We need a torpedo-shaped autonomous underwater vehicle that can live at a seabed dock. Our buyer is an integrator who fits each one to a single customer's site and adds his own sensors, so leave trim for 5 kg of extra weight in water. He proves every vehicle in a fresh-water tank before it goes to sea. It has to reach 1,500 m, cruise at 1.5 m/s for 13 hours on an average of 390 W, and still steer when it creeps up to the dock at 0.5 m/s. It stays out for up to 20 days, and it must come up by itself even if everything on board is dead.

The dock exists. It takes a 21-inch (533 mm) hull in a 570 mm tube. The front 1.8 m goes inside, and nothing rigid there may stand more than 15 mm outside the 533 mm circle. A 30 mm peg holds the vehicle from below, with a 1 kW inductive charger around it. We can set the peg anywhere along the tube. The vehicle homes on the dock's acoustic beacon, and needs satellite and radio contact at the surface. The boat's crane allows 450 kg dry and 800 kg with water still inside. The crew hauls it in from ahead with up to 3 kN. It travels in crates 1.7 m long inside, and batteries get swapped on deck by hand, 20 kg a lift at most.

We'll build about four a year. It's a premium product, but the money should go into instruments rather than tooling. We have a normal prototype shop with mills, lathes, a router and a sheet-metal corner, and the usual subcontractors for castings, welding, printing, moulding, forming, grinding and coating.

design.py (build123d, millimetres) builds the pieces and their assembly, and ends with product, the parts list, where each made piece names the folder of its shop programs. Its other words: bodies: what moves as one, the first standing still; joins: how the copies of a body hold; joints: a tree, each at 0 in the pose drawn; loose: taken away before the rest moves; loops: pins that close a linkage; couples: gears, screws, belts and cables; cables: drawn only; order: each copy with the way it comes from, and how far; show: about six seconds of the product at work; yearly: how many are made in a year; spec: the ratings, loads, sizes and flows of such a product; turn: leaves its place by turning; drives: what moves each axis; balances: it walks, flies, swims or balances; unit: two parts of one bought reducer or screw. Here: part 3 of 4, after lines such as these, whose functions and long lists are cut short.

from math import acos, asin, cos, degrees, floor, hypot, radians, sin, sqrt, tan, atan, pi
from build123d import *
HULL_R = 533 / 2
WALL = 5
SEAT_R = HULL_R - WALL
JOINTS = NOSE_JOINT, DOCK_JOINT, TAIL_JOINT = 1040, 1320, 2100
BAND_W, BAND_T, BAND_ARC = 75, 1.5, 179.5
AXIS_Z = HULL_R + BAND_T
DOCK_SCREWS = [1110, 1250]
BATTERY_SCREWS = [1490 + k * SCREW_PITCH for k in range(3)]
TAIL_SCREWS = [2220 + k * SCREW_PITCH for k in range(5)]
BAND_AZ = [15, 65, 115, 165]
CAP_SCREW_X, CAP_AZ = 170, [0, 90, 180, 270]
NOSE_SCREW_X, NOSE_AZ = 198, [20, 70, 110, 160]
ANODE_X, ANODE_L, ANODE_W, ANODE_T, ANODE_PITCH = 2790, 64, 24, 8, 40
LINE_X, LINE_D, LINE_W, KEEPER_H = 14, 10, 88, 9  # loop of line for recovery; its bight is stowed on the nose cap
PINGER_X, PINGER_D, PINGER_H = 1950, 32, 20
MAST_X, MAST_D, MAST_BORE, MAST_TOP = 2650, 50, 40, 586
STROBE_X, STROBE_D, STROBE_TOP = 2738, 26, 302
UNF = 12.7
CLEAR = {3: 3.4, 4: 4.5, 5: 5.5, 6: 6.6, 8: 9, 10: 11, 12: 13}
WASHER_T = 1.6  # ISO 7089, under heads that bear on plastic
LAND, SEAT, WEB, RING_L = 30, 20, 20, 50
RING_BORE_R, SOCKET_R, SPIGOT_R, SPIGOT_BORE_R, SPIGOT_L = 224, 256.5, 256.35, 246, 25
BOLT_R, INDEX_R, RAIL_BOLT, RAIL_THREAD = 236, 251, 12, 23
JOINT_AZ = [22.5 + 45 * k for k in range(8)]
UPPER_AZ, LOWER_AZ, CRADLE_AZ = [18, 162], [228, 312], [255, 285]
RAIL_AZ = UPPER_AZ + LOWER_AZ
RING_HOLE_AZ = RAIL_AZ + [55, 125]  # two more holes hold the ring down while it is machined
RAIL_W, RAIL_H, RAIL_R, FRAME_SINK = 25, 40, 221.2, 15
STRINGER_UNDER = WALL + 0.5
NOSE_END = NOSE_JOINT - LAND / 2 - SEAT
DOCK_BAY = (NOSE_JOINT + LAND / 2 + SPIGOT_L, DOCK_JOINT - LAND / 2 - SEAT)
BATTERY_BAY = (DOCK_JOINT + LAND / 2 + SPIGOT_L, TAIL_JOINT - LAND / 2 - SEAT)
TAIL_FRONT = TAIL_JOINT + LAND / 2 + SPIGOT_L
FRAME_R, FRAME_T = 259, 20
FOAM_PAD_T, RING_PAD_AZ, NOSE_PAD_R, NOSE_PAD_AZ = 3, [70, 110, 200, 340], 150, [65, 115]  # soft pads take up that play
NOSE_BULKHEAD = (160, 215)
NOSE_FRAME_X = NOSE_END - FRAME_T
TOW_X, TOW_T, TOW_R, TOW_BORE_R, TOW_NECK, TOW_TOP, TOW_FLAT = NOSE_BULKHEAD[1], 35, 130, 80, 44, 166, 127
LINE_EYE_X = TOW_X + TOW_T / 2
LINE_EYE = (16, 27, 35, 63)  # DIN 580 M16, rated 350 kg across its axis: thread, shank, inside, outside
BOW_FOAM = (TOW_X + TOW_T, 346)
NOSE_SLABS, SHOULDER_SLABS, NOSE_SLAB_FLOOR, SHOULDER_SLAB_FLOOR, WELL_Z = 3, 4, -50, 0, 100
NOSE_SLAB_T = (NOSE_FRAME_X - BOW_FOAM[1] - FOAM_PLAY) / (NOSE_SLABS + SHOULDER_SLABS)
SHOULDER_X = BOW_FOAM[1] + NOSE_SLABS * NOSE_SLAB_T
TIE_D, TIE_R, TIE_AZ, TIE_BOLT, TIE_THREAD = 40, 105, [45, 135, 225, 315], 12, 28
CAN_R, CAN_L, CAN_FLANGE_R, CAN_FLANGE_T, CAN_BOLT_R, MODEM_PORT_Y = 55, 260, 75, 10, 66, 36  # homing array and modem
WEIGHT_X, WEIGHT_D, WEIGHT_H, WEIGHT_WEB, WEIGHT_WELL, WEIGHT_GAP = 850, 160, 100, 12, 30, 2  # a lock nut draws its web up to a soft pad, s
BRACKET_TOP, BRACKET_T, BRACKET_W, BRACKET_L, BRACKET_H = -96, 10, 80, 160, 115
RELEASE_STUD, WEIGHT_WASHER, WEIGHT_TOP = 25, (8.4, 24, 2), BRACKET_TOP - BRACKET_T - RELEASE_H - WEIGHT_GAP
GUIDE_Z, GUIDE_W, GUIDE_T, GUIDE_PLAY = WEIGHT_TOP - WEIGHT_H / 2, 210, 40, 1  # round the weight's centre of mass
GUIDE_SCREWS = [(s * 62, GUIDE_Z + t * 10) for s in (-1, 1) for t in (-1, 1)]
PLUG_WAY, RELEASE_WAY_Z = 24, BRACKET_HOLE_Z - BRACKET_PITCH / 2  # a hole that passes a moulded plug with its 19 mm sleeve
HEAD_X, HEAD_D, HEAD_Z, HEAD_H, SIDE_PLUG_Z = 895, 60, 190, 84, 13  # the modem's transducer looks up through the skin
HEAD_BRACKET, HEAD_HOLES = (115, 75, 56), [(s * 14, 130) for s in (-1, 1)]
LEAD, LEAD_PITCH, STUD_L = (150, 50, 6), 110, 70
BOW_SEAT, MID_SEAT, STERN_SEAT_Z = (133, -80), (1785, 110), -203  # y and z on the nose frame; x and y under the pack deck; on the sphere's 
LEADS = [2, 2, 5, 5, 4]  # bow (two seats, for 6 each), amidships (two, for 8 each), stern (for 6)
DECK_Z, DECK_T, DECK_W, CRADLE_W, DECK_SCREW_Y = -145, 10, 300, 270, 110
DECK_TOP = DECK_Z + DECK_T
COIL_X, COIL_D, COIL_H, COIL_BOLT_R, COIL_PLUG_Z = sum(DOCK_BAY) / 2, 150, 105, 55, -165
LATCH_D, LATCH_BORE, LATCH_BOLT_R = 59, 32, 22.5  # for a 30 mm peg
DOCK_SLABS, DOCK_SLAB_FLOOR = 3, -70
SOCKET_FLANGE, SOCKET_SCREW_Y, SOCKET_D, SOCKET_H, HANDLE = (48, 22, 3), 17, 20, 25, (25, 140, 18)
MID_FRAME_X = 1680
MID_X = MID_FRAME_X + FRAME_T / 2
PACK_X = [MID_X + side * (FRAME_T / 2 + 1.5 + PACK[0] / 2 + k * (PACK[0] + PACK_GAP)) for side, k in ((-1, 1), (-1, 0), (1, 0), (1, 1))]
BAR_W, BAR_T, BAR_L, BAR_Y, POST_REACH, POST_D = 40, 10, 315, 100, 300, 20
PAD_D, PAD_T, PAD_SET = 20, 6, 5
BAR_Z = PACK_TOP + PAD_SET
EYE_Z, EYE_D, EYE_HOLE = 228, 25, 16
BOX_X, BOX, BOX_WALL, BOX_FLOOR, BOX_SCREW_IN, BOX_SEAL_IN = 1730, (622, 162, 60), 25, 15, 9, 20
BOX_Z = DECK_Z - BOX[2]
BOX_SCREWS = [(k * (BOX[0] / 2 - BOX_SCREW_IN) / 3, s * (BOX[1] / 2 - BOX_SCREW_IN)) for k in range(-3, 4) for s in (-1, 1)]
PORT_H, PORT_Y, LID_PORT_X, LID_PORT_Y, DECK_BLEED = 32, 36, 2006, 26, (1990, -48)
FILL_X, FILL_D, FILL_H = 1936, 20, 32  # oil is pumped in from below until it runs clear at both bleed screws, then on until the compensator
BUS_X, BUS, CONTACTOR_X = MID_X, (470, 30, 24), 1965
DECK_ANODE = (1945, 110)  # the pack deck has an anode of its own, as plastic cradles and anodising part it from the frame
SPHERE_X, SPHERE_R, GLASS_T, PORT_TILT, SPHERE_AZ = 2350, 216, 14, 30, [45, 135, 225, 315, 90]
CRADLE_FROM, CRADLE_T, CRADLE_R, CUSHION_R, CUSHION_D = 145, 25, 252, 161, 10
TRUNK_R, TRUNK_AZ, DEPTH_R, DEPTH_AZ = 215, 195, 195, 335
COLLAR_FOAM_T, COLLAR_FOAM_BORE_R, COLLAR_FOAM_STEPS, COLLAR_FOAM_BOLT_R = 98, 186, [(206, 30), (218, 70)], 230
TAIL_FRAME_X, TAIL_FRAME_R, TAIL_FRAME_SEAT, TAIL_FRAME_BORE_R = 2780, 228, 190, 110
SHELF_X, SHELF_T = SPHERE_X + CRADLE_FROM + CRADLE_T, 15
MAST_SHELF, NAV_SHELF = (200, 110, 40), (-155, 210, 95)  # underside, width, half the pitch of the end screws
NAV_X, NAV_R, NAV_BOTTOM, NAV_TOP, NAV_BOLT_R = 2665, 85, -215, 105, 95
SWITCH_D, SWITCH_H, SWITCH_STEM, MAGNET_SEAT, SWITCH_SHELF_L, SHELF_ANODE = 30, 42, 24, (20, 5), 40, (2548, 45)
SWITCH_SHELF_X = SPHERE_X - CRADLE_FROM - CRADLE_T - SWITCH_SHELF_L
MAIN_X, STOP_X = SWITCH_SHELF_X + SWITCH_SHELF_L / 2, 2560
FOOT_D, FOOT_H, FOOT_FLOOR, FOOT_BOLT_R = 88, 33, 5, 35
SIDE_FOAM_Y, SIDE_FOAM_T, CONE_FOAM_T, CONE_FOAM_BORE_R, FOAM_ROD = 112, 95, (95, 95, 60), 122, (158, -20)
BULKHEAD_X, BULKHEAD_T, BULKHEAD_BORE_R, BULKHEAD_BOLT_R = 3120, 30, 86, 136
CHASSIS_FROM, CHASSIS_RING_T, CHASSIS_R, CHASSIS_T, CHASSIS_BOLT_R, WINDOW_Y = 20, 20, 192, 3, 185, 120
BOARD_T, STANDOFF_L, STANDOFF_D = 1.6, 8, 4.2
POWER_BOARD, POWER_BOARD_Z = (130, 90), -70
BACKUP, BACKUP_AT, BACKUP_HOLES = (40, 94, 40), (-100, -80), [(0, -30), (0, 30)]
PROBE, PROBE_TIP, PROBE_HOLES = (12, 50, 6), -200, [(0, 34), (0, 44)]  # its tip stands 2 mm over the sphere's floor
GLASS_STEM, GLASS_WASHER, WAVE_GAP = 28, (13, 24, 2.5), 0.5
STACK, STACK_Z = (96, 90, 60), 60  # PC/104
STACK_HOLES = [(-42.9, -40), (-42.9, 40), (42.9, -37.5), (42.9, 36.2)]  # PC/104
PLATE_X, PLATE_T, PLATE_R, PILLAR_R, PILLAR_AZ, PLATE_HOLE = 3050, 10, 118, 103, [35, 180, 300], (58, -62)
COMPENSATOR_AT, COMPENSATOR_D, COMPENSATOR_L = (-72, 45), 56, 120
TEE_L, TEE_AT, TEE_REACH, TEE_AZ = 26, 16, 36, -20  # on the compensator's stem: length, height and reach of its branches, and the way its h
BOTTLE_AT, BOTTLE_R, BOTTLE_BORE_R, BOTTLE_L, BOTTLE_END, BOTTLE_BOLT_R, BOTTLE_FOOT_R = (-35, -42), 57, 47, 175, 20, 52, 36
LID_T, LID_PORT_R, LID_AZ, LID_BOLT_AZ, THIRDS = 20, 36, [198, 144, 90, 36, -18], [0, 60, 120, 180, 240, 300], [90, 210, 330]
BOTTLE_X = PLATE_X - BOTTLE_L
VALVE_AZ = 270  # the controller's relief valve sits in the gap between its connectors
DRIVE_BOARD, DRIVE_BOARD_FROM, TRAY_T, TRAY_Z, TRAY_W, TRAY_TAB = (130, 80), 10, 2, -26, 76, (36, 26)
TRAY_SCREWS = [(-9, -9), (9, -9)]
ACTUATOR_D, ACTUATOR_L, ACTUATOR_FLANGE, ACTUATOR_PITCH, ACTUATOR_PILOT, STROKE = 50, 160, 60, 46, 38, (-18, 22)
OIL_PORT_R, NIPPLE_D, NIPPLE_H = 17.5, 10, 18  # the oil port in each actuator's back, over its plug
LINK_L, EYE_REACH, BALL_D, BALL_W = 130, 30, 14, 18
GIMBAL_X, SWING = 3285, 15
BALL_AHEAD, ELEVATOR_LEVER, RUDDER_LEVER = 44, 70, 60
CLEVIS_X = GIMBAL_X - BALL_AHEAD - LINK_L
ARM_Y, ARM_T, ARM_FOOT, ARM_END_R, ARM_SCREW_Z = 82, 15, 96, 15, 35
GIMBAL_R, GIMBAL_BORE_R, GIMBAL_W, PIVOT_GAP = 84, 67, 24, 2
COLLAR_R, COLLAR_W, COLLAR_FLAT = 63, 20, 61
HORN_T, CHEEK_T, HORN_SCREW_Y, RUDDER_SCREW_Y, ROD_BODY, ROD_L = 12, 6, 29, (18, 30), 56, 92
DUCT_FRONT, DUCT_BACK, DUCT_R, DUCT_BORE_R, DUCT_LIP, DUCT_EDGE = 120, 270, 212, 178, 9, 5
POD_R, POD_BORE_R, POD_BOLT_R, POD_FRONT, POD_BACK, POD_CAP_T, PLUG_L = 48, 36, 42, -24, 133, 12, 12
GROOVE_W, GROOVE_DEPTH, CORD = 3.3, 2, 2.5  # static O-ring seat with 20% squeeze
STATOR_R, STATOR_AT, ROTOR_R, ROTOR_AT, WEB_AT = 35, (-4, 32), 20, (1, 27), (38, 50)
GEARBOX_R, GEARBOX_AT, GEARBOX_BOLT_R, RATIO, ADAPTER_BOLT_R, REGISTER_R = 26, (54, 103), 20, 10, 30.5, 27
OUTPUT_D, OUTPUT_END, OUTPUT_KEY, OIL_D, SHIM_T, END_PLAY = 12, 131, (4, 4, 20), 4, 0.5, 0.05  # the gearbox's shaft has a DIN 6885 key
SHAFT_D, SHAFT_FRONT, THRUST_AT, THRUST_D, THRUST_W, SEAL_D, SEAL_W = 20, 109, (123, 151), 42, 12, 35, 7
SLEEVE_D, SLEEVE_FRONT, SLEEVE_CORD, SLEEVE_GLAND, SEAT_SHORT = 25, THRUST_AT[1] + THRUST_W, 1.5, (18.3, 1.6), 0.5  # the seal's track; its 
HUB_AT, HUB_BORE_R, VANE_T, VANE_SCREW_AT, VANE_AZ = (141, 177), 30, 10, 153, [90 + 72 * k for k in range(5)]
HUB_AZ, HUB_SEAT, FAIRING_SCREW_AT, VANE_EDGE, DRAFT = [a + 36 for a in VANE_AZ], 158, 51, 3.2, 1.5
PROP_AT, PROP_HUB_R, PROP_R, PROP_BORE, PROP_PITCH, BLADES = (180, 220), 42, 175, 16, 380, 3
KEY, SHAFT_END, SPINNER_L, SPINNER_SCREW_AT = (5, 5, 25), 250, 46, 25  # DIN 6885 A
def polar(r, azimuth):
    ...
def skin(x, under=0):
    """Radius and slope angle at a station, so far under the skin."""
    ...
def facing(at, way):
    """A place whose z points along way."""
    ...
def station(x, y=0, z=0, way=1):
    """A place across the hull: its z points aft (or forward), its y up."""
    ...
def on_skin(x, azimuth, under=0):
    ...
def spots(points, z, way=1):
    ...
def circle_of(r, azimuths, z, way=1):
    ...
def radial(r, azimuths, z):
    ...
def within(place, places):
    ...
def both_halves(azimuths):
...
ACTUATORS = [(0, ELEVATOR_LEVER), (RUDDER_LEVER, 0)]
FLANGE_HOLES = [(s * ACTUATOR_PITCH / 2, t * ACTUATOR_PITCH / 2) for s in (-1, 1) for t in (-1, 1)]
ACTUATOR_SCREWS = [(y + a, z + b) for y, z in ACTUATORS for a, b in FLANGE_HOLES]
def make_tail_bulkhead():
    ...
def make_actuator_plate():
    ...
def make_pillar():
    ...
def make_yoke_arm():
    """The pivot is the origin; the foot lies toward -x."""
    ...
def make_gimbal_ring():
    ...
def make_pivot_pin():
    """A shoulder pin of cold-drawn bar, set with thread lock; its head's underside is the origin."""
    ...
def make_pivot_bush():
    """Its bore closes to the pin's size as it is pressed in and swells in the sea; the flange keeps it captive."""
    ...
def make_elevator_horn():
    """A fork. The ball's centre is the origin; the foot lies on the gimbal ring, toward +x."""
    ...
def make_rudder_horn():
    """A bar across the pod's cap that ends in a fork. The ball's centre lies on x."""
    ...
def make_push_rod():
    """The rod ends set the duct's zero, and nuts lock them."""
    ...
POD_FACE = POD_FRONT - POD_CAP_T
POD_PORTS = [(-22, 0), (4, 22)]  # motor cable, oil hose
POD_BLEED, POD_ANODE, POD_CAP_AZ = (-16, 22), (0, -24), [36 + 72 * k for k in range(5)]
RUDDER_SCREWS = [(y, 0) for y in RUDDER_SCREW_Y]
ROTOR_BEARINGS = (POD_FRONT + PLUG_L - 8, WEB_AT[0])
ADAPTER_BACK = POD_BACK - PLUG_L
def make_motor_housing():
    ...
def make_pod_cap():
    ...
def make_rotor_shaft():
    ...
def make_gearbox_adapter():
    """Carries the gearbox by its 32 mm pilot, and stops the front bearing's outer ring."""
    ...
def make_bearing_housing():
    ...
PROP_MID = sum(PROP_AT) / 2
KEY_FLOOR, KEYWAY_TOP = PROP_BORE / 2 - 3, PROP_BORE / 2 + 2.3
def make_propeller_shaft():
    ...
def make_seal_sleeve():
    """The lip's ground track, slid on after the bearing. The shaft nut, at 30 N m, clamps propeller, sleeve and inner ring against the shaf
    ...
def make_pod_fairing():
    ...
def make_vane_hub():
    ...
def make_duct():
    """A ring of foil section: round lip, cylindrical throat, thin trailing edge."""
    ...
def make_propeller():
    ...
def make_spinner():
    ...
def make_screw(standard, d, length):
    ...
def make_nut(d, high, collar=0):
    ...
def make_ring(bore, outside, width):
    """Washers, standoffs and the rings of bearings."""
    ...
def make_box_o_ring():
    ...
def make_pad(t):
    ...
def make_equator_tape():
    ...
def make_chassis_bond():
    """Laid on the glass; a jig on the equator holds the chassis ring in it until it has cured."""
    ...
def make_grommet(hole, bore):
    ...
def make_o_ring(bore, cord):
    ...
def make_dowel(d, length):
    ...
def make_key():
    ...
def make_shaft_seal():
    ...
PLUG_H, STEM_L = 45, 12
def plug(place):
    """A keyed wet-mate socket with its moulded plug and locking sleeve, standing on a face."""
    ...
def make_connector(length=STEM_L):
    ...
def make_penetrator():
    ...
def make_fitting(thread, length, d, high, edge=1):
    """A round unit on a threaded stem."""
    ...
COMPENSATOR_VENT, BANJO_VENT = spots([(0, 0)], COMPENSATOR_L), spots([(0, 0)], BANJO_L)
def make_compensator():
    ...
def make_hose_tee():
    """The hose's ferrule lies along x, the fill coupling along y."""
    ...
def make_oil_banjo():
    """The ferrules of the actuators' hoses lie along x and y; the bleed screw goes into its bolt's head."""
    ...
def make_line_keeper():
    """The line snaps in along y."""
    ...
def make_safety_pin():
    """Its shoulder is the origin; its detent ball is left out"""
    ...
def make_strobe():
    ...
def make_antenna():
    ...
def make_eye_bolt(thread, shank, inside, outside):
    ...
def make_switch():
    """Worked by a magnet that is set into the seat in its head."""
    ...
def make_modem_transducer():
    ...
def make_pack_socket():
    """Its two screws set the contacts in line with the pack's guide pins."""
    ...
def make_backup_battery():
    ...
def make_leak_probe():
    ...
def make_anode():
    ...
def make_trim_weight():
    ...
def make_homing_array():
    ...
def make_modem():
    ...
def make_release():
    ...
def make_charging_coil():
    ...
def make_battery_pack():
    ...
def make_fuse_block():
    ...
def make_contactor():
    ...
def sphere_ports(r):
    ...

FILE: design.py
def make_hemisphere():
    inner = SPHERE_R - GLASS_T
    with BuildPart() as part:
        turned((inner, 0, -inner), (SPHERE_R, 0), (0, SPHERE_R, SPHERE_R), (0, inner))
        drill(sphere_ports(SPHERE_R), 30, 0.5)  # ground spot faces
        drill(sphere_ports(inner + 0.5), 30, 3)
        drill(sphere_ports(SPHERE_R), 12.5, GLASS_T + 1)
    return part.part


def make_computer():
    with BuildPart() as part:
        with Locations(*STACK_HOLES):
            Cylinder(3, STACK[2], align=UP)
        for z in (10, 27, 44):
            with Locations((0, 0, z)):
                Box(STACK[0], STACK[1], BOARD_T, align=UP)
                Box(50, 44, 10, align=UP)
        with Locations((0, -38, 10)):
            Box(70, 10, STACK[2] - 14, align=UP)
        drill(spots(STACK_HOLES, 0, -1), 3, 7)
    return part.part


NAV_SEAT = NAV_SHELF[0] - 10  # its flange lies under the shelf, so it comes out through the belly


def make_navigation_unit():
    low, top = NAV_BOTTOM - NAV_SEAT, NAV_TOP - NAV_SEAT
    with BuildPart() as part:
        turned((0, low), (20, low), (NAV_R, low + 24), (NAV_R, 0), (NAV_BOLT_R + 9, 0), (NAV_BOLT_R + 9, 10), (NAV_R, 10), bevel(NAV_R, top, 4), (0, top))
        drill([Rot(0, 0, a) * Pos(52, 0, low + 11) * Rot(0, 160, 0) for a in DIAGONALS], 52, 4)  # the Doppler log's four faces
        plug(Pos(40, 0, top))
        drill(circle_of(NAV_BOLT_R, DIAGONALS, 10), CLEAR[6], 10)
    return part.part


NUT_AT = -50  # the middle of the actuator's sliding nut, with the duct centred
OIL_PORT = spots([(0, OIL_PORT_R)], -ACTUATOR_L, -1)


def make_actuator_case():
    with BuildPart() as part:
        with BuildSketch():
            RectangleRounded(ACTUATOR_FLANGE, ACTUATOR_FLANGE, 6)
        extrude(amount=-8)
        turned((0, -ACTUATOR_L), bevel(ACTUATOR_D / 2, -ACTUATOR_L, 2), (ACTUATOR_D / 2, 0), (ACTUATOR_PILOT / 2, 0), bevel(ACTUATOR_PILOT / 2, 8, 1), (0, 8))
        sleeve(0, 8.05, NUT_AT, 8, Mode.SUBTRACT)
        with Locations((0, 0, NUT_AT - 6 + STROKE[0])):
            Box(24.2, 24.2, STROKE[1] - STROKE[0] + 12, align=UP, mode=Mode.SUBTRACT)
        plug(facing((0, 0, -ACTUATOR_L), (0, 0, -1)))
        drill(spots(FLANGE_HOLES, 0), CLEAR[5], 8)
        drill(OIL_PORT, 6, 11)
    return part.part


def make_actuator_rod():
    """The clevis's bolt lies along x."""
    ball = CLEVIS_X - PLATE_X
    with BuildPart() as part:
        sleeve(0, 8, NUT_AT, ball - 20)
        with Locations((0, 0, NUT_AT)):
            Box(24, 24, 12)
        with BuildSketch(Plane.YZ.offset(-BALL_W / 2 - 5)):
            with Locations((0, ball)):
                Circle(8)
                Rectangle(16, 22, align=(Align.CENTER, Align.MAX))
        extrude(amount=BALL_W + 12)
        with Locations((0, 0, ball)):
            Box(BALL_W, 20, 26, mode=Mode.SUBTRACT)
        drill([facing((-BALL_W / 2 - 5, 0, ball), (-1, 0, 0))], 6.2, 5)
        drill([facing((BALL_W / 2, 0, ball), (-1, 0, 0))], 6, 7)
    return part.part


def make_rod_end():
    """The bolt lies along z, the shank along x."""
    with BuildPart() as part:
        Cylinder(10, 6)
        with Locations(facing((8, 0, 0), (1, 0, 0))):
            Cone(2.8, 5, 7, align=UP)
        with Locations(facing((15, 0, 0), (1, 0, 0))):
            Cylinder(5, EYE_REACH - 15, align=UP)
        Sphere(BALL_D / 2 + 0.03, mode=Mode.SUBTRACT)
        drill([facing((EYE_REACH, 0, 0), (1, 0, 0))], 6, 14)
    return part.part


def make_rod_end_ball():
    neck = 4.2  # the ball and its two tilt spacers are drawn as one
    high = sqrt((BALL_D / 2) ** 2 - neck**2)
    with BuildPart() as part:
        turned((3.03, -BALL_W / 2), (neck, -BALL_W / 2), (neck, -high), (neck, high, BALL_D / 2), (neck, BALL_W / 2), (3.03, BALL_W / 2))
    return part.part


def make_motor_stator():
    (front, back), (first, last) = STATOR_AT, ROTOR_AT
    with BuildPart() as part:
        turned(bevel(ROTOR_R + 2, front, 1), bevel(STATOR_R - 2, front, 1), (STATOR_R - 2, first), (STATOR_R, first), (STATOR_R, back), (ROTOR_R + 2, back), (ROTOR_R + 2, last), (ROTOR_R + 0.6, last), (ROTOR_R + 0.6, first), (ROTOR_R + 2, first))
    return part.part


def make_gearbox_case():
    front, back = GEARBOX_AT
    with BuildPart() as part:
        turned((8.05, front), bevel(GEARBOX_R, front), (GEARBOX_R, back), (16, back), bevel(16, back + 3), (6.05, back + 3), (6.05, back - 13), (21, back - 13), (21, front + 15), (8.05, front + 15))
        drill(circle_of(GEARBOX_BOLT_R, QUARTERS, back), 5, 10)
    return part.part


def make_gearbox_input():
    front = GEARBOX_AT[0]
    with BuildPart() as part:
        turned((0, front), (8, front), (8, front + 15.1), (11, front + 15.1), (11, front + 22), (0, front + 22))
        with BuildSketch(Plane.XY.offset(front)):
            Circle(4)
            with Locations((3.05, 0)):
                Rectangle(2, 8, align=FROM_END, mode=Mode.SUBTRACT)
        extrude(amount=13, mode=Mode.SUBTRACT)
    return part.part


def make_gearbox_output():
    """With the key that it is sold with."""
    (front, back), r = GEARBOX_AT, OUTPUT_D / 2 - 0.015
    with BuildPart() as part:
        turned((0, front + 22.1), (20.5, front + 22.1), (20.5, back - 13.1), (r, back - 13.1), bevel(r, OUTPUT_END), (0, OUTPUT_END))
        with BuildSketch(Plane.YZ.offset(OUTPUT_D / 2 - 2.5)):
            with Locations((0, OUTPUT_END - 1 - OUTPUT_KEY[2] / 2)):
                SlotOverall(OUTPUT_KEY[2], OUTPUT_KEY[0], rotation=90)
        extrude(amount=OUTPUT_KEY[1])
    return part.part


# ---------------------------------------------------------------- where everything lies
FORE, AFT, PORT, STARBOARD, ABOVE, BELOW = (-1, 0, 0), (1, 0, 0), (0, -1, 0), (0, 1, 0), (0, 0, 1), (0, 0, -1)
HULL = Pos(0, 0, AXIS_Z)
POD = station(GIMBAL_X)
SOCKETS = [station(x - LAND / 2 - SEAT) for x in JOINTS]
SPIGOTS = [station(x + LAND / 2 - SPIGOT_L) for x in JOINTS]
HALVES = [station(SPHERE_X, way=-1), station(SPHERE_X)]
CHASSIS = station(SPHERE_X + CHASSIS_FROM, way=-1)
BOTTLE = station(BOTTLE_X, *BOTTLE_AT)
TRAY = Pos(BOTTLE_X + PLUG_L, BOTTLE_AT[0], BOTTLE_AT[1] + TRAY_Z)
JUNCTION = Pos(BOX_X, 0, BOX_Z)
COMPENSATORS = [Pos(LID_PORT_X, LID_PORT_Y, DECK_TOP), station(PLATE_X, *COMPENSATOR_AT, -1)]
BANJO = COMPENSATORS[1] * COMPENSATOR_VENT[0] * Rot(0, 0, 90 - TEE_AZ)
OVER = Rot(180, 0, 0)
BALL_X = GIMBAL_X - BALL_AHEAD
LINKS = [Pos(CLEVIS_X, *ACTUATORS[0]) * Rot(90, 0, 0), Pos(CLEVIS_X, *ACTUATORS[1])]  # x along the link, z toward its bolts' heads
BALLS = [link * end for link in LINKS for end in (Pos(0, 0, 0), Pos(LINK_L, 0, 0) * Rot(0, 0, 180))]
PIVOTS = [facing((GIMBAL_X, s * ARM_Y, 0), (0, s, 0)) for s in (-1, 1)] + [facing((GIMBAL_X, 0, s * (COLLAR_FLAT + PIVOT_GAP)), (0, 0, s)) for s in (-1, 1)]
GLASS_PORTS = [half * port for half in HALVES for port in sphere_ports(SPHERE_R - 0.5)]
FOAM_ENDS = [station(x, *at, way) for x, way in ((TAIL_FRAME_X - 2 * SIDE_FOAM_T, -1), (CONE_FOAM_X[-1], 1)) for at in FOAM_RODS]
FOAM_ROD_L = 500
FRAME_SEATS = [(x, skin(x, STRINGER_UNDER)[0] - (FRAME_SINK - 2.24 * 6) / 2) for x in TAIL_FRAMES]
GLASS_SEATS = [port * Pos(0, 0, 1 - GLASS_T) * OVER for port in GLASS_PORTS]
COLLARS = [half * Pos(0, 0, CRADLE_FROM) * Rot(0, 180, 0) for half in HALVES]
TRIM_SEATS = [*(station(NOSE_FRAME_X, s * BOW_SEAT[0], BOW_SEAT[1], -1) * Rot(0, 0, 90) for s in (-1, 1)),
              *(Pos(MID_SEAT[0], s * MID_SEAT[1], DECK_Z) * OVER for s in (-1, 1)), station(SHELF_X, 0, STERN_SEAT_Z)]
TRIM_TOPS = [seat * p for seat, count in zip(TRIM_SEATS, LEADS) for p in spots(LEAD_HOLES, count * LEAD[2])]
WEIGHT_SEAT = Pos(WEIGHT_X, 0, WEIGHT_TOP - WEIGHT_WEB) * OVER

PLACES = {
    "Nose cap": [Pos(0, 0, 0)],
    **{f"{name} {half} shell": [Pos(span[0], 0, 0) * turn] for half, turn in (("upper", Rot(0, 0, 0)), ("lower", OVER))
       for name, span in (("Nose", NOSE_SHELL), ("Docking", DOCK_SHELL), ("Fore", FORE_SHELL), ("Aft", AFT_SHELL), ("Tail", TAIL_SHELL))},
    "Band": [station(x, way=way) * Rot(0, 0, a) for a in (0, 180) for x, way in BANDS],
    "Socket ring": SOCKETS,
    "Spigot ring": SPIGOTS,
    "Index pin": [ring * Pos(0, INDEX_R, 4) for ring in SOCKETS],
    "Docking rail": [station(DOCK_BAY[0]) * Rot(0, 0, a) * Pos(RAIL_R, 0) for a in RAIL_AZ],
    "Mid rail": [station(BATTERY_BAY[0]) * Rot(0, 0, a) * Pos(RAIL_R, 0) for a in RAIL_AZ],
    "Tail stringer": [Pos(TAIL_FRONT, 0) * Rot(a, 0, 0) for a in RAIL_AZ],
    "Nose bulkhead": [station(NOSE_BULKHEAD[0])],
    "Nose frame": [station(NOSE_FRAME_X)],
    "Tie bar": [station(TOW_X + TOW_T, *polar(TIE_R, a)) for a in TIE_AZ],
    "Bow foam": [station(BOW_FOAM[0])],
    "Nose foam": [station(BOW_FOAM[1] + k * NOSE_SLAB_T) for k in range(NOSE_SLABS)],
    "Shoulder foam": [station(SHOULDER_X + k * NOSE_SLAB_T) for k in range(SHOULDER_SLABS)],
    "Homing array": [station(NOSE_BULKHEAD[0], way=-1)],
    "Modem": [station(NOSE_END)],
    "Transducer bracket": [Pos(NOSE_FRAME_X, 0, HEAD_Z) * Rot(0, 180, 0)],
    "Modem transducer": [Pos(HEAD_X, 0, HEAD_Z)],
    "Transducer nut": [Pos(HEAD_X, 0, HEAD_Z - BRACKET_T) * OVER],
    "Tow plate": [station(TOW_X)],
    "Line eye": [Pos(LINE_EYE_X, 0, TOW_TOP)],
    "Line keeper": [on_skin(LINE_X, 90)],
    "Keeper nut": [on_skin(LINE_X, 90, WALL + 0.2) * OVER],
    "Frame anode": [*within(station(TOW_X), TOW_ANODE), *spots([SHELF_ANODE], NAV_SHELF[0], -1), *spots([DECK_ANODE], DECK_Z, -1)],
    "Release bracket": [Pos(NOSE_FRAME_X, 0, BRACKET_TOP) * Rot(0, 180, 0)],
    "Release": [Pos(WEIGHT_X, 0, BRACKET_TOP - BRACKET_T)],
    "Release nut": [Pos(WEIGHT_X, 0, BRACKET_TOP)],
    "Drop weight": [Pos(WEIGHT_X, 0, WEIGHT_TOP - WEIGHT_H)],
    "Weight washer": [WEIGHT_SEAT],
    "Sway pad": [Pos(WEIGHT_X, 0, WEIGHT_TOP)],
    "Weight nut": [WEIGHT_SEAT * Pos(0, 0, WEIGHT_WASHER[2])],
    "Weight guide": [Pos(WEIGHT_X, 0, GUIDE_Z)],
    "Safety pin": [Pos(WEIGHT_X, GUIDE_W / 2, GUIDE_Z) * Rot(-90, 0, 0)],
    "Trim weight": [seat * Pos(0, 0, k * LEAD[2]) for seat, count in zip(TRIM_SEATS, LEADS) for k in range(count)],

    "Trim stud": [seat * p for seat, t in zip(TRIM_SEATS, 2 * [FRAME_T] + 2 * [DECK_T - 2]) for p in spots(LEAD_HOLES, STUD_L - t)],  # set with thread locker, short of the packs
    "Trim washer": TRIM_TOPS,
    "Trim nut": [top * Pos(0, 0, WEIGHT_WASHER[2]) for top in TRIM_TOPS],
    "Deck cradle": [station(x, way=way) for bay in (DOCK_BAY, BATTERY_BAY) for x, way in zip(bay, (1, -1))],
    "Docking deck": [Pos(COIL_X, 0, DECK_Z)],
    "Charging coil": [Pos(COIL_X, 0, DECK_Z) * Rot(0, 0, -90)],
    "Latch socket": [Pos(COIL_X, 0, DECK_Z - COIL_H)],
    "Docking foam": [station(DOCK_SLAB_X + k * DOCK_SLAB_T) for k in range(DOCK_SLABS)],
    "Pack deck": [Pos(MID_X, 0, DECK_Z)],
    "Guide pin": spots(PACK_PINS, DECK_Z),
    "Pack socket": [Pos(x, 0, DECK_TOP) for x in PACK_X],
    "Battery pack": [Pos(x, 0, DECK_TOP) for x in PACK_X],
    "Clamp post": spots(POSTS, DECK_TOP),
    "Clamp bar": [Pos(MID_X + way, s * BAR_Y, BAR_Z) * Rot(0, 0, 90 - 90 * way) for way in (-1, 1) for s in (-1, 1)],
    "Clamp pad": [Pos(x, s * BAR_Y, BAR_Z) for pair in (PACK_X[:2], PACK_X[2:]) for s in (-1, 1) for x in pair],
    "Foam pad": [*(station(x, *polar(BOLT_R, a), way) for x, way in zip(BATTERY_BAY, (-1, 1)) for a in RING_PAD_AZ), *(station(NOSE_FRAME_X, *polar(NOSE_PAD_R, a)) for a in NOSE_PAD_AZ)],
    "Junction box": [JUNCTION],
    "Box O-ring": [Pos(BOX_X, 0, DECK_Z - GROOVE_DEPTH / 2)],
    "Fuse block": [Pos(BUS_X, 0, BOX_Z + BOX_FLOOR)],
    "Contactor": [Pos(CONTACTOR_X, 0, BOX_Z + BOX_FLOOR)],
    "Box connector": within(JUNCTION, BOX_PORTS),
    "Deck connector": [Pos(LID_PORT_X, -LID_PORT_Y, DECK_TOP)],
    "Fill coupling": within(JUNCTION, FILL_PORT),
    "Bleed screw": [Pos(*DECK_BLEED, DECK_TOP), *within(POD, spots([POD_BLEED], POD_FACE, -1)), COMPENSATORS[0] * COMPENSATOR_VENT[0], BANJO * BANJO_VENT[0]],
    "Compensator": COMPENSATORS,
    "Hose tee": [station(PLATE_X + PLATE_T, *COMPENSATOR_AT) * Rot(0, 0, TEE_AZ)],
    "Oil banjo": [BANJO],
    "Actuator nipple": [station(PLATE_X, *at) * OIL_PORT[0] for at in ACTUATORS],
    "Lifting frame": [station(MID_FRAME_X)],
    "Lifting eye": [station(MID_FRAME_X, 0, EYE_Z)],
    "Fore crown foam": [station(FORE_SLAB_X + k * FORE_SLAB_T) for k in range(CROWN_SLABS)],
    "Aft crown foam": [station(AFT_SLAB_X + k * AFT_SLAB_T) for k in range(CROWN_SLABS)],
    "Fore flank foam": [station(FORE_SLAB_X + (k + (way < 0)) * FORE_SLAB_T, way=way) for way in (1, -1) for k in range(CROWN_SLABS)],
    "Aft flank foam": [station(AFT_SLAB_X + (k + (way < 0)) * AFT_SLAB_T, way=way) for way in (1, -1) for k in range(CROWN_SLABS)],
    "Collar foam": COLLARS,
    "Pinger": [Pos(PINGER_X, 0, HULL_R)],
    "Pinger nut": [Pos(PINGER_X, 0, sqrt(SEAT_R**2 - 9**2)) * OVER],
    "Sphere cradle": [half * Pos(0, 0, CRADLE_FROM) for half in HALVES],
    "Sphere cushion": [half * Pos(0, 0, CRADLE_FROM + CUSHION_D / 2) for half in HALVES],
    "Hemisphere": HALVES,
    "Equator tape": HALVES[1:],
    "Penetrator": GLASS_PORTS[:3] + GLASS_PORTS[5:9],
    "Vacuum port": GLASS_PORTS[3:4],
    "Service port": GLASS_PORTS[4:5],
    "Blanking plug": GLASS_PORTS[9:],
    "Glass washer": GLASS_SEATS,
    "Penetrator washer": [seat * Pos(0, 0, GLASS_WASHER[2]) for seat in GLASS_SEATS],
    "Wave washer": [seat * Pos(0, 0, 2 * GLASS_WASHER[2]) for seat in GLASS_SEATS],
    "Penetrator nut": [seat * Pos(0, 0, 2 * GLASS_WASHER[2] + WAVE_GAP) for seat in GLASS_SEATS],
    "Chassis bond": HALVES[1:],
    "Chassis ring": [station(SPHERE_X + CHASSIS_FROM)],
    "Chassis plate": [CHASSIS],
    "Power board": [CHASSIS * Pos(0, POWER_BOARD_Z, STANDOFF_L)],
    "Computer": [CHASSIS * Pos(0, STACK_Z, CHASSIS_T)],
    "Backup battery": [CHASSIS * Pos(*BACKUP_AT, CHASSIS_T)],
    "Leak probe": [CHASSIS * Pos(0, PROBE_TIP, CHASSIS_T)],
    "Chassis standoff": within(CHASSIS, spots(POWER_POSTS, 0)),
    "Depth sensor": [station(SPHERE_X - CRADLE_FROM - CRADLE_T, *polar(DEPTH_R, DEPTH_AZ), -1)],
    "Tail frame": [station(TAIL_FRAME_X)],
    "Navigation shelf": [Pos(SHELF_X, 0, NAV_SHELF[0])],
    "Navigation unit": [Pos(NAV_X, 0, NAV_SEAT)],
    "Mast shelf": [Pos(SHELF_X, 0, MAST_SHELF[0])],
    "Mast foot": [Pos(MAST_X, 0, MAST_BASE)],
    "Mast": [Pos(MAST_X, 0, MAST_BASE + FOOT_FLOOR)],
    "Antenna": [Pos(MAST_X, 0, MAST_TOP)],
    "Strobe": [Pos(STROBE_X, 0, MAST_BASE)],
    **{name: [Pos(x, 0, MAST_BASE) * Rot(0, 0, turn)] for name, x, turn in (("Stop switch", STOP_X, -90), ("Main switch", MAIN_X, 90))},
    "Switch nut": [Pos(x, 0, MAST_SHELF[0]) * OVER for x in (STOP_X, MAIN_X)],
    "Switch shelf": [Pos(SWITCH_SHELF_X, 0, MAST_SHELF[0])],
    "Side foam": [station(TAIL_FRAME_X - (k + (way > 0)) * SIDE_FOAM_T, way=way) for k in range(2) for way in (1, -1)],
    "Waist foam": [station(CONE_FOAM_X[0])],
    "Stern foam": [station(CONE_FOAM_X[1])],
    "Tip foam": [station(CONE_FOAM_X[2])],
    "Through rod": [station(CONE_FOAM_X[-1] + 20, *at) for at in FOAM_RODS],
    "Rod washer": FOAM_ENDS,
    "Rod nut": [end * Pos(0, 0, 2) for end in FOAM_ENDS],
    "Anode": [on_skin(ANODE_X, a) for a in LOWER_AZ],
    "Tail bulkhead": [station(BULKHEAD_X)],
    "Actuator plate": [station(PLATE_X)],
    "Pillar": [station(PLATE_X + PLATE_T, *polar(PILLAR_R, a)) for a in PILLAR_AZ],
    "Controller housing": [BOTTLE],
    "Controller cap": [BOTTLE],
    "Controller O-ring": [BOTTLE * Pos(0, 0, PLUG_L / 2)],
    "Controller connector": within(BOTTLE, circle_of(LID_PORT_R, LID_AZ, -LID_T, -1)),
    "Relief valve": within(BOTTLE, circle_of(LID_PORT_R, [VALVE_AZ], -LID_T, -1)),
    "Board tray": [TRAY],
    "Tray standoff": within(TRAY, spots(TRAY_POSTS, 0)),
    "Drive board": [TRAY * Pos(DRIVE_BOARD_FROM + DRIVE_BOARD[0] / 2, 0, STANDOFF_L)],
    "Actuator case": [station(PLATE_X, *at) for at in ACTUATORS],
    "Actuator rod": [station(PLATE_X, *at) * Rot(0, 0, a) for at, a in zip(ACTUATORS, (0, -90))],
    "Push rod": [station(CLEVIS_X + LINK_L / 2, *at) for at in ACTUATORS],
    "Rod end": BALLS,
    "Rod end ball": BALLS,
    "Yoke arm": [Pos(GIMBAL_X, s * ARM_Y) * Rot(-90 * s, 0, 0) for s in (-1, 1)],
    "Pivot bush": PIVOTS,
    "Pivot pin": [pivot * Pos(0, 0, ARM_T + 0.5) for pivot in PIVOTS],
    "Elevator horn": [Pos(BALL_X, 0, ELEVATOR_LEVER)],
    "Rudder horn": [station(BALL_X)],
    "Link nut": [ball * facing((EYE_REACH, 0, 0), AFT) for ball in BALLS],
    **{name: [POD] for name in ("Gimbal ring", "Motor housing", "Pod cap", "Motor stator", "Rotor shaft", "Gearbox case", "Gearbox input", "Gearbox output",
                                "Gearbox adapter", "Bearing housing", "Propeller shaft", "Seal sleeve", "Pod fairing", "Vane hub", "Duct", "Propeller")},
    "Motor rotor": [POD * Pos(0, 0, ROTOR_AT[0])],
    **{f"Rotor bearing {ring}": [POD * Pos(0, 0, z) for z in ROTOR_BEARINGS] for ring in ("inner", "outer")},
    **{f"Thrust bearing {ring}": [POD * Pos(0, 0, z) for z in THRUST_AT] for ring in ("inner", "outer")},
    "Bearing shim": [POD * Pos(0, 0, THRUST_AT[1] + THRUST_W)],
    "Pod O-ring": [POD * Pos(0, 0, z + PLUG_L / 2) for z in (POD_FRONT, ADAPTER_BACK)],
    "Shaft seal": [POD * Pos(0, 0, HUB_AT[1] - SEAL_W)],
    "Sleeve O-ring": [POD * Pos(0, 0, SLEEVE_FRONT + SLEEVE_GLAND[1] - SLEEVE_CORD / 2)],
    "Pod connector": within(POD, spots(POD_PORTS[:1], POD_FACE, -1)),
    "Oil nipple": within(POD, spots(POD_PORTS[1:], POD_FACE, -1)),
    "Key": [POD * Pos(KEY_FLOOR, 0, PROP_MID) * Rot(0, 90, 0)],
    "Shaft washer": [POD * Pos(0, 0, PROP_AT[1])],
    "Shaft nut": [POD * Pos(0, 0, PROP_AT[1] + 2.5)],
    "Spinner": [POD * Pos(0, 0, PROP_AT[1])],
    "Grommet": [station(NOSE_FRAME_X - BRACKET_T, 0, RELEASE_WAY_Z, -1)],
    "Motor cable grommet": [station(PLATE_X, *PLATE_HOLE, -1)],
    "Pod anode": within(POD, spots([POD_ANODE], POD_FACE, -1)),
    "Shell washer": [on_skin(x, a) for x in DOCK_SCREWS + BATTERY_SCREWS + TAIL_SCREWS for a in RAIL_AZ],
    "Nose washer": [on_skin(NOSE_SCREW_X, a) for a in both_halves(NOSE_AZ)] + [on_skin(CAP_SCREW_X, a) for a in CAP_AZ],
    "Box washer": within(JUNCTION, spots(BOX_SCREWS, 0, -1)),
    "Deck washer": spots(deck_screws(DOCK_BAY) + deck_screws(BATTERY_BAY), DECK_TOP),
    "Coil washer": within(Pos(COIL_X, 0), circle_of(COIL_BOLT_R, DIAGONALS, DECK_TOP) + circle_of(LATCH_BOLT_R, THIRDS, DECK_TOP)),
    "Tie washer": [station(NOSE_BULKHEAD[0], *polar(TIE_R, a), -1) for a in QUARTERS],
    "Collar washer": [collar * p for collar in COLLARS for p in circle_of(COLLAR_FOAM_BOLT_R, THIRDS, COLLAR_FOAM_T)],
    "Shelf washer": [station(x, *at, way) for x, way in ((TAIL_FRAME_X + FRAME_T, 1), (SHELF_X - CRADLE_T, -1)) for at in SHELF_SCREWS] + [station(SPHERE_X - CRADLE_FROM, *at) for at in SHELF_SCREWS[2:]],
}


def on_washers(name):
    return [place * Pos(0, 0, WASHER_T) for place in PLACES[name]]


# All screws are A4-70 stainless. Those of skin and pack clamps are greased, the others set with thread lock where they go into metal: standard, size, length, places
SCREWS = {
    "Shell screw": ("ISO7380", 8, 20, on_washers("Shell washer")),
    "Nose screw": ("ISO7380", 6, 20, on_washers("Nose washer")),
    "Band screw": ("ISO7380", 6, 20, [on_skin(x, a, -BAND_T) for x in BAND_X for a in both_halves(BAND_AZ)]),
    "Anode screw": ("ISO7380", 6, 20, [on_skin(x, a, -3) for a in LOWER_AZ for x in ANODE_SCREWS]),
    "Joint screw": ("ISO10642", 8, 20, [on_skin(x, a) for x in JOINTS for a in JOINT_AZ]),
    "Socket ring screw": ("ISO4762", RAIL_BOLT, 40, [ring * p for ring in SOCKETS[1:] for p in circle_of(BOLT_R, RAIL_AZ, WEB)]),
    "Spigot ring screw": ("ISO4762", RAIL_BOLT, 40, [ring * p for ring in SPIGOTS for p in circle_of(BOLT_R, RAIL_AZ, RING_L - WEB, -1)]),
    "Nose frame screw": ("ISO4762", RAIL_BOLT, 40, within(SOCKETS[0], circle_of(BOLT_R, RING_HOLE_AZ, WEB))),
    "Cradle screw": ("ISO4762", 8, 40, [station(x + way * WEB, *polar(BOLT_R, a), way) for bay in (DOCK_BAY, BATTERY_BAY) for x, way in zip(bay, (-1, 1)) for a in CRADLE_AZ]),
    "Lifting frame screw": ("ISO10642", 8, 60, within(station(MID_X), radial(RAIL_R + RAIL_H, RAIL_AZ, 0))),
    "Frame screw": ("ISO10642", 6, 55, [station(x) * p for x, r in FRAME_SEATS for p in radial(r, RAIL_AZ, 0)]),
    "Tie screw": ("ISO4762", TIE_BOLT, 45, within(station(NOSE_END), circle_of(TIE_R, TIE_AZ, 0))),
    "Bow screw": ("ISO4762", 8, 70, on_washers("Tie washer")),
    "Tow screw": ("ISO4762", TIE_BOLT, 60, within(station(TOW_X), circle_of(TIE_R, TIE_AZ, 0, -1))),
    "Collar screw": ("ISO4762", 8, 120, on_washers("Collar washer")),
    "Instrument screw": ("ISO4762", 6, 25, [PLACES[name][0] * p for name in ("Homing array", "Modem") for p in circle_of(CAN_BOLT_R, QUARTERS, CAN_FLANGE_T)]),
    "Bracket screw": ("ISO4762", 8, 30, [station(NOSE_FRAME_X - BRACKET_T, *at, -1) for at in BRACKET_HOLES + HEAD_HOLES]),
    "Trim screw": ("ISO4017", 8, 75, [station(SHELF_X - CRADLE_T, *at, -1) for at in STERN_STUDS]),  # threaded to the head: the stern seat's studs
    "Guide screw": ("ISO4762", 8, 45, [station(NOSE_END, *at) for at in GUIDE_SCREWS]),
    "Deck screw": ("ISO4762", 6, 25, on_washers("Deck washer")),
    "Coil screw": ("ISO4762", 6, 20, on_washers("Coil washer")[:4]),
    "Latch screw": ("ISO4762", 6, 25, on_washers("Coil washer")[4:]),
    "Pack socket screw": ("ISO4762", 4, 8, spots(SOCKET_SCREWS, DECK_TOP + SOCKET_FLANGE[2])),
    "Box screw": ("ISO4762", 6, 70, on_washers("Box washer")),
    "Block screw": ("ISO4762", 4, 12, within(JUNCTION, spots(BOX_FIXINGS, BOX_FLOOR + 4))),
    "Post screw": ("ISO7380", 8, 25, spots(POSTS, DECK_Z, -1)),
    "Clamp screw": ("ISO7380", 8, 25, spots(POSTS, BAR_Z + BAR_T)),
    "Shelf screw": ("ISO4762", 6, 35, on_washers("Shelf washer")),
    "Navigation screw": ("ISO4762", 6, 25, within(Pos(NAV_X, 0), circle_of(NAV_BOLT_R, DIAGONALS, NAV_SEAT, -1))),
    "Mast screw": ("ISO4762", 6, 35, within(Pos(MAST_X, 0), circle_of(FOOT_BOLT_R, DIAGONALS, MAST_BASE + FOOT_H - 10))),
    "Chassis screw": ("ISO4762", 5, 16, within(CHASSIS, circle_of(CHASSIS_BOLT_R, DIAGONALS, CHASSIS_T))),
    "Computer screw": ("ISO4762", 3, 8, within(CHASSIS, spots(STACK_POSTS, 0, -1))),
    "Backup screw": ("ISO4762", 3, 8, within(CHASSIS, spots(BACKUP_POSTS, 0, -1))),
    "Probe screw": ("ISO4762", 3, 8, within(CHASSIS, spots(PROBE_POSTS, 0, -1))),
    "Power board screw": ("ISO4762", 3, 8, within(CHASSIS, spots(POWER_POSTS, STANDOFF_L + BOARD_T))),
    "Drive board screw": ("ISO4762", 3, 8, within(TRAY, spots(TRAY_POSTS, STANDOFF_L + BOARD_T))),
    "Tray screw": ("ISO4762", 4, 12, within(BOTTLE, spots(TRAY_SCREWS, PLUG_L + TRAY_T))),
    "Controller cap screw": ("ISO4762", 4, 30, within(BOTTLE, circle_of(BOTTLE_BOLT_R, LID_BOLT_AZ, -LID_T, -1))),
    "Controller screw": ("ISO4762", 5, 20, within(BOTTLE, circle_of(BOTTLE_FOOT_R, THIRDS, BOTTLE_L + PLATE_T))),
    "Actuator screw": ("ISO4762", 5, 16, [station(PLATE_X - 8, *at, -1) for at in ACTUATOR_SCREWS]),
    "Pillar screw": ("ISO4762", 6, 80, [station(PLATE_X, *polar(PILLAR_R, a), -1) for a in PILLAR_AZ]),
    "Bulkhead screw": ("ISO4762", 8, 45, [station(BULKHEAD_X + BULKHEAD_T, *polar(BULKHEAD_BOLT_R, a)) for a in RAIL_AZ]),
    "Yoke screw": ("ISO4762", 8, 45, [station(BULKHEAD_X, *at, -1) for at in ARM_SCREWS]),
    "Clevis screw": ("ISO4762", 6, 30, [ball * Pos(0, 0, BALL_W / 2 + 5) for ball in BALLS[::2]]),
    "Link screw": ("ISO4762", 6, 35, [ball * Pos(0, 0, BALL_W / 2 + CHEEK_T) for ball in BALLS[1::2]]),
    "Elevator horn screw": ("ISO4762", 5, 20, [station(GIMBAL_X - GIMBAL_W / 2 - 8, s * HORN_SCREW_Y, ELEVATOR_LEVER, -1) for s in (-1, 1)]),
    "Rudder horn screw": ("ISO4762", 5, 25, within(POD, spots(RUDDER_SCREWS, -2 * BALL_AHEAD - POD_FACE, -1))),
    "Pod cap screw": ("ISO4762", 4, 20, within(POD, circle_of(POD_BOLT_R, POD_CAP_AZ, POD_FACE, -1))),
    "Gearbox screw": ("ISO10642", 5, 25, within(POD, circle_of(GEARBOX_BOLT_R, QUARTERS, THRUST_AT[0] - END_PLAY - 0.4))),
    "Adapter screw": ("ISO4762", 4, 25, within(POD, circle_of(ADAPTER_BOLT_R, DIAGONALS, GEARBOX_AT[1], -1))),
    "Hub screw": ("ISO4762", 4, 35, within(POD, circle_of(POD_BOLT_R, HUB_AZ, HUB_SEAT))),
    "Duct screw": ("ISO10642", 5, 45, within(POD, radial(DUCT_R, VANE_AZ, VANE_SCREW_AT))),
    "Fairing screw": ("ISO4026", 6, 16, within(POD, radial(POD_R + 16, THIRDS, FAIRING_SCREW_AT))),
    "Spinner screw": ("ISO4026", 4, 10, within(POD, radial(16, [90], PROP_AT[1] + SPINNER_SCREW_AT))),
}
PLACES.update({name: screw[3] for name, screw in SCREWS.items()})


def copies(name, piece=None):
    piece = piece or make_screw(*SCREWS[name][:3])
    return [HULL * place * piece for place in PLACES[name]]


if __name__ == "__main__":
    assembly = Compound(children=[
        *copies("Nose cap", make_nose_cap()),  # Nose cap
        *copies("Nose upper shell", make_nose_upper_shell()),  # Nose upper shell
        *copies("Docking upper shell", make_docking_upper_shell()),  # Docking upper shell
        *copies("Fore upper shell", make_fore_upper_shell()),  # Fore upper shell
        *copies("Aft upper shell", make_aft_upper_shell()),  # Aft upper shell
        *copies("Tail upper shell", make_tail_upper_shell()),  # Tail upper shell
        *copies("Nose lower shell", make_nose_lower_shell()),  # Nose lower shell
        *copies("Docking lower shell", make_docking_lower_shell()),  # Docking lower shell
        *copies("Fore lower shell", make_fore_lower_shell()),  # Fore lower shell
        *copies("Aft lower shell", make_aft_lower_shell()),  # Aft lower shell
        *copies("Tail lower shell", make_tail_lower_shell()),  # Tail lower shell
        *copies("Band", make_band()),  # Band
        *copies("Socket ring", make_socket_ring()),  # Socket ring
        *copies("Spigot ring", make_spigot_ring()),  # Spigot ring
        *copies("Index pin", make_dowel(6, 30)),  # Index pin
        *copies("Docking rail", make_docking_rail()),  # Docking rail
        *copies("Mid rail", make_mid_rail()),  # Mid rail
        *copies("Tail stringer", make_tail_stringer()),  # Tail stringer
        *copies("Nose bulkhead", make_nose_bulkhead()),  # Nose bulkhead
        *copies("Nose frame", make_nose_frame()),  # Nose frame
        *copies("Tie bar", make_tie_bar()),  # Tie bar
        *copies("Bow foam", make_bow_foam()),  # Bow foam
        *copies("Nose foam", make_nose_foam()),  # Nose foam
        *copies("Shoulder foam", make_shoulder_foam()),  # Shoulder foam
        *copies("Homing array", make_homing_array()),  # Homing array
        *copies("Modem", make_modem()),  # Modem
        *copies("Transducer bracket", make_transducer_bracket()),  # Transducer bracket
        *copies("Modem transducer", make_modem_transducer()),  # Modem transducer
        *copies("Transducer nut", make_nut(12, 6)),  # Transducer nut
        *copies("Tow plate", make_tow_plate()),  # Tow plate
        *copies("Line eye", make_eye_bolt(*LINE_EYE)),  # Line eye
        *copies("Line keeper", make_line_keeper()),  # Line keeper
        *copies("Keeper nut", make_nut(6, 3)),  # Keeper nut
        *copies("Frame anode", make_fitting(6, 9, 24, 20, 3)),  # Frame anode
        *copies("Release bracket", make_release_bracket()),  # Release bracket
        *copies("Release", make_release()),  # Release
        *copies("Release nut", make_nut(12, 6)),  # Release nut
        *copies("Drop weight", make_drop_weight()),  # Drop weight
        *copies("Weight washer", make_ring(*WEIGHT_WASHER)),  # Weight washer
        *copies("Sway pad", make_ring(8, WEIGHT_WELL, WEIGHT_GAP)),  # Sway pad
        *copies("Weight nut", make_nut(8, 6.8, 2.4)),  # Weight nut
        *copies("Weight guide", make_weight_guide()),  # Weight guide
        *copies("Safety pin", make_safety_pin()),  # Safety pin
        *copies("Trim weight", make_trim_weight()),  # Trim weight
        *copies("Trim stud", make_screw("ROD", 8, STUD_L)),  # Trim stud
        *copies("Trim washer", make_ring(*WEIGHT_WASHER)),  # Trim washer
        *copies("Trim nut", make_nut(8, 6.8, 2.4)),  # Trim nut
        *copies("Deck cradle", make_deck_cradle()),  # Deck cradle
        *copies("Docking deck", make_docking_deck()),  # Docking deck
        *copies("Charging coil", make_charging_coil()),  # Charging coil
        *copies("Latch socket", make_latch_socket()),  # Latch socket
        *copies("Docking foam", make_docking_foam()),  # Docking foam
        *copies("Pack deck", make_pack_deck()),  # Pack deck
        *copies("Guide pin", make_dowel(10, 40)),  # Guide pin
        *copies("Pack socket", make_pack_socket()),  # Pack socket
        *copies("Battery pack", make_battery_pack()),  # Battery pack
        *copies("Clamp post", make_clamp_post()),  # Clamp post
        *copies("Clamp bar", make_clamp_bar()),  # Clamp bar
        *copies("Clamp pad", make_pad(PAD_T)),  # Clamp pad
        *copies("Foam pad", make_pad(FOAM_PAD_T)),  # Foam pad
        *copies("Junction box", make_junction_box()),  # Junction box
        *copies("Box O-ring", make_box_o_ring()),  # Box O-ring
        *copies("Fuse block", make_fuse_block()),  # Fuse block
        *copies("Contactor", make_contactor()),  # Contactor
        *copies("Box connector", make_connector(BOX_WALL)),  # Box connector
        *copies("Deck connector", make_connector()),  # Deck connector
        *copies("Bleed screw", make_fitting(6, 9, 11, 5)),  # Bleed screw
        *copies("Compensator", make_compensator()),  # Compensator
        *copies("Fill coupling", make_fitting(UNF, STEM_L, FILL_D, FILL_H, 3)),  # Fill coupling
        *copies("Hose tee", make_hose_tee()),  # Hose tee
        *copies("Oil banjo", make_oil_banjo()),  # Oil banjo
        *copies("Actuator nipple", make_fitting(6, 9, NIPPLE_D, NIPPLE_H)),  # Actuator nipple
        *copies("Lifting frame", make_lifting_frame()),  # Lifting frame
        *copies("Lifting eye", make_lifting_eye()),  # Lifting eye
        *copies("Fore crown foam", make_fore_crown_foam()),  # Fore crown foam
        *copies("Aft crown foam", make_aft_crown_foam()),  # Aft crown foam
        *copies("Fore flank foam", make_fore_flank_foam()),  # Fore flank foam
        *copies("Aft flank foam", make_aft_flank_foam()),  # Aft flank foam
        *copies("Collar foam", make_collar_foam()),  # Collar foam
        *copies("Pinger", make_fitting(12, 16, PINGER_D, PINGER_H, 12)),  # Pinger
        *copies("Pinger nut", make_nut(12, 6)),  # Pinger nut
        *copies("Sphere cradle", make_sphere_cradle()),  # Sphere cradle
        *copies("Sphere cushion", make_o_ring(2 * CUSHION_R - CUSHION_D, CUSHION_D)),  # Sphere cushion
        *copies("Hemisphere", make_hemisphere()),  # Hemisphere
        *copies("Equator tape", make_equator_tape()),  # Equator tape
        *copies("Penetrator", make_penetrator()),  # Penetrator
        *copies("Vacuum port", make_fitting(12, GLASS_STEM, 22, 14)),  # Vacuum port
        *copies("Service port", make_penetrator()),  # Service port
        *copies("Blanking plug", make_fitting(12, GLASS_STEM, 22, 8)),  # Blanking plug
        *copies("Glass washer", make_ring(*GLASS_WASHER)),  # Glass washer
        *copies("Penetrator washer", make_ring(*GLASS_WASHER)),  # Penetrator washer
        *copies("Wave washer", make_ring(*GLASS_WASHER[:2], WAVE_GAP)),  # Wave washer
        *copies("Penetrator nut", make_nut(12, 6)),  # Penetrator nut
        *copies("Chassis bond", make_chassis_bond()),  # Chassis bond
        *copies("Chassis ring", make_chassis_ring()),  # Chassis ring
        *copies("Chassis plate", make_chassis_plate()),  # Chassis plate
        *copies("Power board", make_power_board()),  # Power board
        *copies("Computer", make_computer()),  # Computer
        *copies("Backup battery", make_backup_battery()),  # Backup battery
        *copies("Leak probe", make_leak_probe()),  # Leak probe

        *copies("Chassis standoff", make_ring(3, STANDOFF_D, STANDOFF_L)),  # Chassis standoff
        *copies("Depth sensor", make_fitting(12, 20, 36, 80, 2)),  # Depth sensor
        *copies("Tail frame", make_tail_frame()),  # Tail frame
        *copies("Navigation shelf", make_navigation_shelf()),  # Navigation shelf
        *copies("Navigation unit", make_navigation_unit()),  # Navigation unit
        *copies("Mast shelf", make_mast_shelf()),  # Mast shelf
        *copies("Mast foot", make_mast_foot()),  # Mast foot
        *copies("Mast", make_mast()),  # Mast
        *copies("Antenna", make_antenna()),  # Antenna
        *copies("Strobe", make_strobe()),  # Strobe
        *copies("Stop switch", make_switch()),  # Stop switch
        *copies("Main switch", make_switch()),  # Main switch
        *copies("Switch nut", make_nut(12, 6)),  # Switch nut
        *copies("Switch shelf", make_switch_shelf()),  # Switch shelf
        *copies("Side foam", make_side_foam()),  # Side foam
        *copies("Waist foam", make_waist_foam()),  # Waist foam
        *copies("Stern foam", make_stern_foam()),  # Stern foam
        *copies("Tip foam", make_tip_foam()),  # Tip foam
        *copies("Through rod", make_screw("ROD", 10, FOAM_ROD_L)),  # Through rod
        *copies("Rod washer", make_ring(10.5, 20, 2)),  # Rod washer
        *copies("Rod nut", make_nut(10, 8.4, 3)),  # Rod nut
        *copies("Anode", make_anode()),  # Anode
        *copies("Tail bulkhead", make_tail_bulkhead()),  # Tail bulkhead
        *copies("Actuator plate", make_actuator_plate()),  # Actuator plate
        *copies("Pillar", make_pillar()),  # Pillar
        *copies("Controller housing", make_controller_housing()),  # Controller housing
        *copies("Controller cap", make_controller_cap()),  # Controller cap
        *copies("Controller O-ring", make_o_ring(2 * (BOTTLE_BORE_R - GROOVE_DEPTH), CORD)),  # Controller O-ring
        *copies("Controller connector", make_connector()),  # Controller connector
        *copies("Relief valve", make_fitting(UNF, STEM_L, 18, 12)),  # Relief valve
        *copies("Board tray", make_board_tray()),  # Board tray
        *copies("Tray standoff", make_ring(3, STANDOFF_D, STANDOFF_L)),  # Tray standoff
        *copies("Drive board", make_drive_board()),  # Drive board
        *copies("Actuator case", make_actuator_case()),  # Actuator case
        *copies("Actuator rod", make_actuator_rod()),  # Actuator rod
        *copies("Push rod", make_push_rod()),  # Push rod
        *copies("Link nut", make_nut(6, 3)),  # Link nut
        *copies("Rod end", make_rod_end()),  # Rod end
        *copies("Rod end ball", make_rod_end_ball()),  # Rod end ball
        *copies("Yoke arm", make_yoke_arm()),  # Yoke arm
        *copies("Pivot bush", make_pivot_bush()),  # Pivot bush
        *copies("Pivot pin", make_pivot_pin()),  # Pivot pin
        *copies("Elevator horn", make_elevator_horn()),  # Elevator horn
        *copies("Rudder horn", make_rudder_horn()),  # Rudder horn
        *copies("Gimbal ring", make_gimbal_ring()),  # Gimbal ring
        *copies("Motor housing", make_motor_housing()),  # Motor housing
        *copies("Pod cap", make_pod_cap()),  # Pod cap
        *copies("Motor stator", make_motor_stator()),  # Motor stator
        *copies("Rotor shaft", make_rotor_shaft()),  # Rotor shaft
        *copies("Gearbox case", make_gearbox_case()),  # Gearbox case
        *copies("Gearbox input", make_gearbox_input()),  # Gearbox input
        *copies("Gearbox output", make_gearbox_output()),  # Gearbox output
        *copies("Gearbox adapter", make_gearbox_adapter()),  # Gearbox adapter
        *copies("Bearing housing", make_bearing_housing()),  # Bearing housing
        *copies("Propeller shaft", make_propeller_shaft()),  # Propeller shaft
        *copies("Seal sleeve", make_seal_sleeve()),  # Seal sleeve
        *copies("Sleeve O-ring", make_o_ring(PROP_BORE, SLEEVE_CORD)),  # Sleeve O-ring
        *copies("Pod fairing", make_pod_fairing()),  # Pod fairing
        *copies("Vane hub", make_vane_hub()),  # Vane hub
        *copies("Duct", make_duct()),  # Duct
        *copies("Propeller", make_propeller()),  # Propeller
        *copies("Motor rotor", make_ring(16, 2 * ROTOR_R, ROTOR_AT[1] - ROTOR_AT[0])),  # Motor rotor
        *copies("Rotor bearing inner", make_ring(10, 15.1, 8)),  # Rotor bearing inner
        *copies("Rotor bearing outer", make_ring(15.3, 26, 8)),  # Rotor bearing outer
        *copies("Thrust bearing inner", make_ring(SHAFT_D, 27, THRUST_W)),  # Thrust bearing inner
        *copies("Thrust bearing outer", make_ring(27.2, THRUST_D, THRUST_W)),  # Thrust bearing outer
        *copies("Bearing shim", make_ring(30, THRUST_D - 0.2, SHIM_T)),  # Bearing shim
        *copies("Pod O-ring", make_o_ring(2 * (POD_BORE_R - GROOVE_DEPTH), CORD)),  # Pod O-ring
        *copies("Shaft seal", make_shaft_seal()),  # Shaft seal
        *copies("Pod connector", make_connector()),  # Pod connector
        *copies("Oil nipple", make_fitting(UNF, STEM_L, 17, 24, 3)),  # Oil nipple
        *copies("Key", make_key()),  # Key
        *copies("Shaft washer", make_ring(13, 24, 2.5)),  # Shaft washer
        *copies("Shaft nut", make_nut(12, 10.8, 3.6)),  # Shaft nut
        *copies("Spinner", make_spinner()),  # Spinner
        *copies("Grommet", make_grommet(PLUG_WAY, 6.2)),  # Grommet
        *copies("Motor cable grommet", make_grommet(PLUG_WAY, 10)),  # Motor cable grommet
        *copies("Pod anode", make_fitting(6, 9, 20, 10, 3)),  # Pod anode
        *copies("Nose washer", make_ring(6.4, 12, WASHER_T)),  # Nose washer
        *copies("Box washer", make_ring(6.4, 12, WASHER_T)),  # Box washer
        *copies("Deck washer", make_ring(6.4, 12, WASHER_T)),  # Deck washer
        *copies("Coil washer", make_ring(6.4, 12, WASHER_T)),  # Coil washer
        *copies("Shell washer", make_ring(8.4, 16, WASHER_T)),  # Shell washer
        *copies("Tie washer", make_ring(8.4, 16, WASHER_T)),  # Tie washer
        *copies("Collar washer", make_ring(8.4, 16, WASHER_T)),  # Collar washer
        *copies("Shelf washer", make_ring(6.4, 12, WASHER_T)),  # Shelf washer
        *copies("Shell screw"),  # Shell screw
        *copies("Nose screw"),  # Nose screw
        *copies("Band screw"),  # Band screw
        *copies("Anode screw"),  # Anode screw
        *copies("Joint screw"),  # Joint screw
        *copies("Socket ring screw"),  # Socket ring screw
        *copies("Spigot ring screw"),  # Spigot ring screw
        *copies("Frame screw"),  # Frame screw
        *copies("Tie screw"),  # Tie screw
        *copies("Bow screw"),  # Bow screw
        *copies("Instrument screw"),  # Instrument screw
        *copies("Bracket screw"),  # Bracket screw
        *copies("Trim screw"),  # Trim screw
        *copies("Guide screw"),  # Guide screw
        *copies("Deck screw"),  # Deck screw
        *copies("Coil screw"),  # Coil screw
        *copies("Box screw"),  # Box screw
        *copies("Block screw"),  # Block screw
        *copies("Post screw"),  # Post screw
        *copies("Clamp screw"),  # Clamp screw
        *copies("Nose frame screw"),  # Nose frame screw
        *copies("Cradle screw"),  # Cradle screw
        *copies("Lifting frame screw"),  # Lifting frame screw
        *copies("Tow screw"),  # Tow screw
        *copies("Collar screw"),  # Collar screw
        *copies("Latch screw"),  # Latch screw
        *copies("Pack socket screw"),  # Pack socket screw
        *copies("Backup screw"),  # Backup screw
        *copies("Probe screw"),  # Probe screw
        *copies("Shelf screw"),  # Shelf screw
        *copies("Navigation screw"),  # Navigation screw
        *copies("Mast screw"),  # Mast screw
        *copies("Chassis screw"),  # Chassis screw
        *copies("Computer screw"),  # Computer screw
        *copies("Power board screw"),  # Power board screw
        *copies("Drive board screw"),  # Drive board screw
        *copies("Tray screw"),  # Tray screw
        *copies("Controller cap screw"),  # Controller cap screw
        *copies("Controller screw"),  # Controller screw
        *copies("Actuator screw"),  # Actuator screw
        *copies("Pillar screw"),  # Pillar screw
        *copies("Bulkhead screw"),  # Bulkhead screw
        *copies("Yoke screw"),  # Yoke screw
        *copies("Clevis screw"),  # Clevis screw
        *copies("Link screw"),  # Link screw
        *copies("Elevator horn screw"),  # Elevator horn screw
        *copies("Rudder horn screw"),  # Rudder horn screw
        *copies("Pod cap screw"),  # Pod cap screw
        *copies("Gearbox screw"),  # Gearbox screw
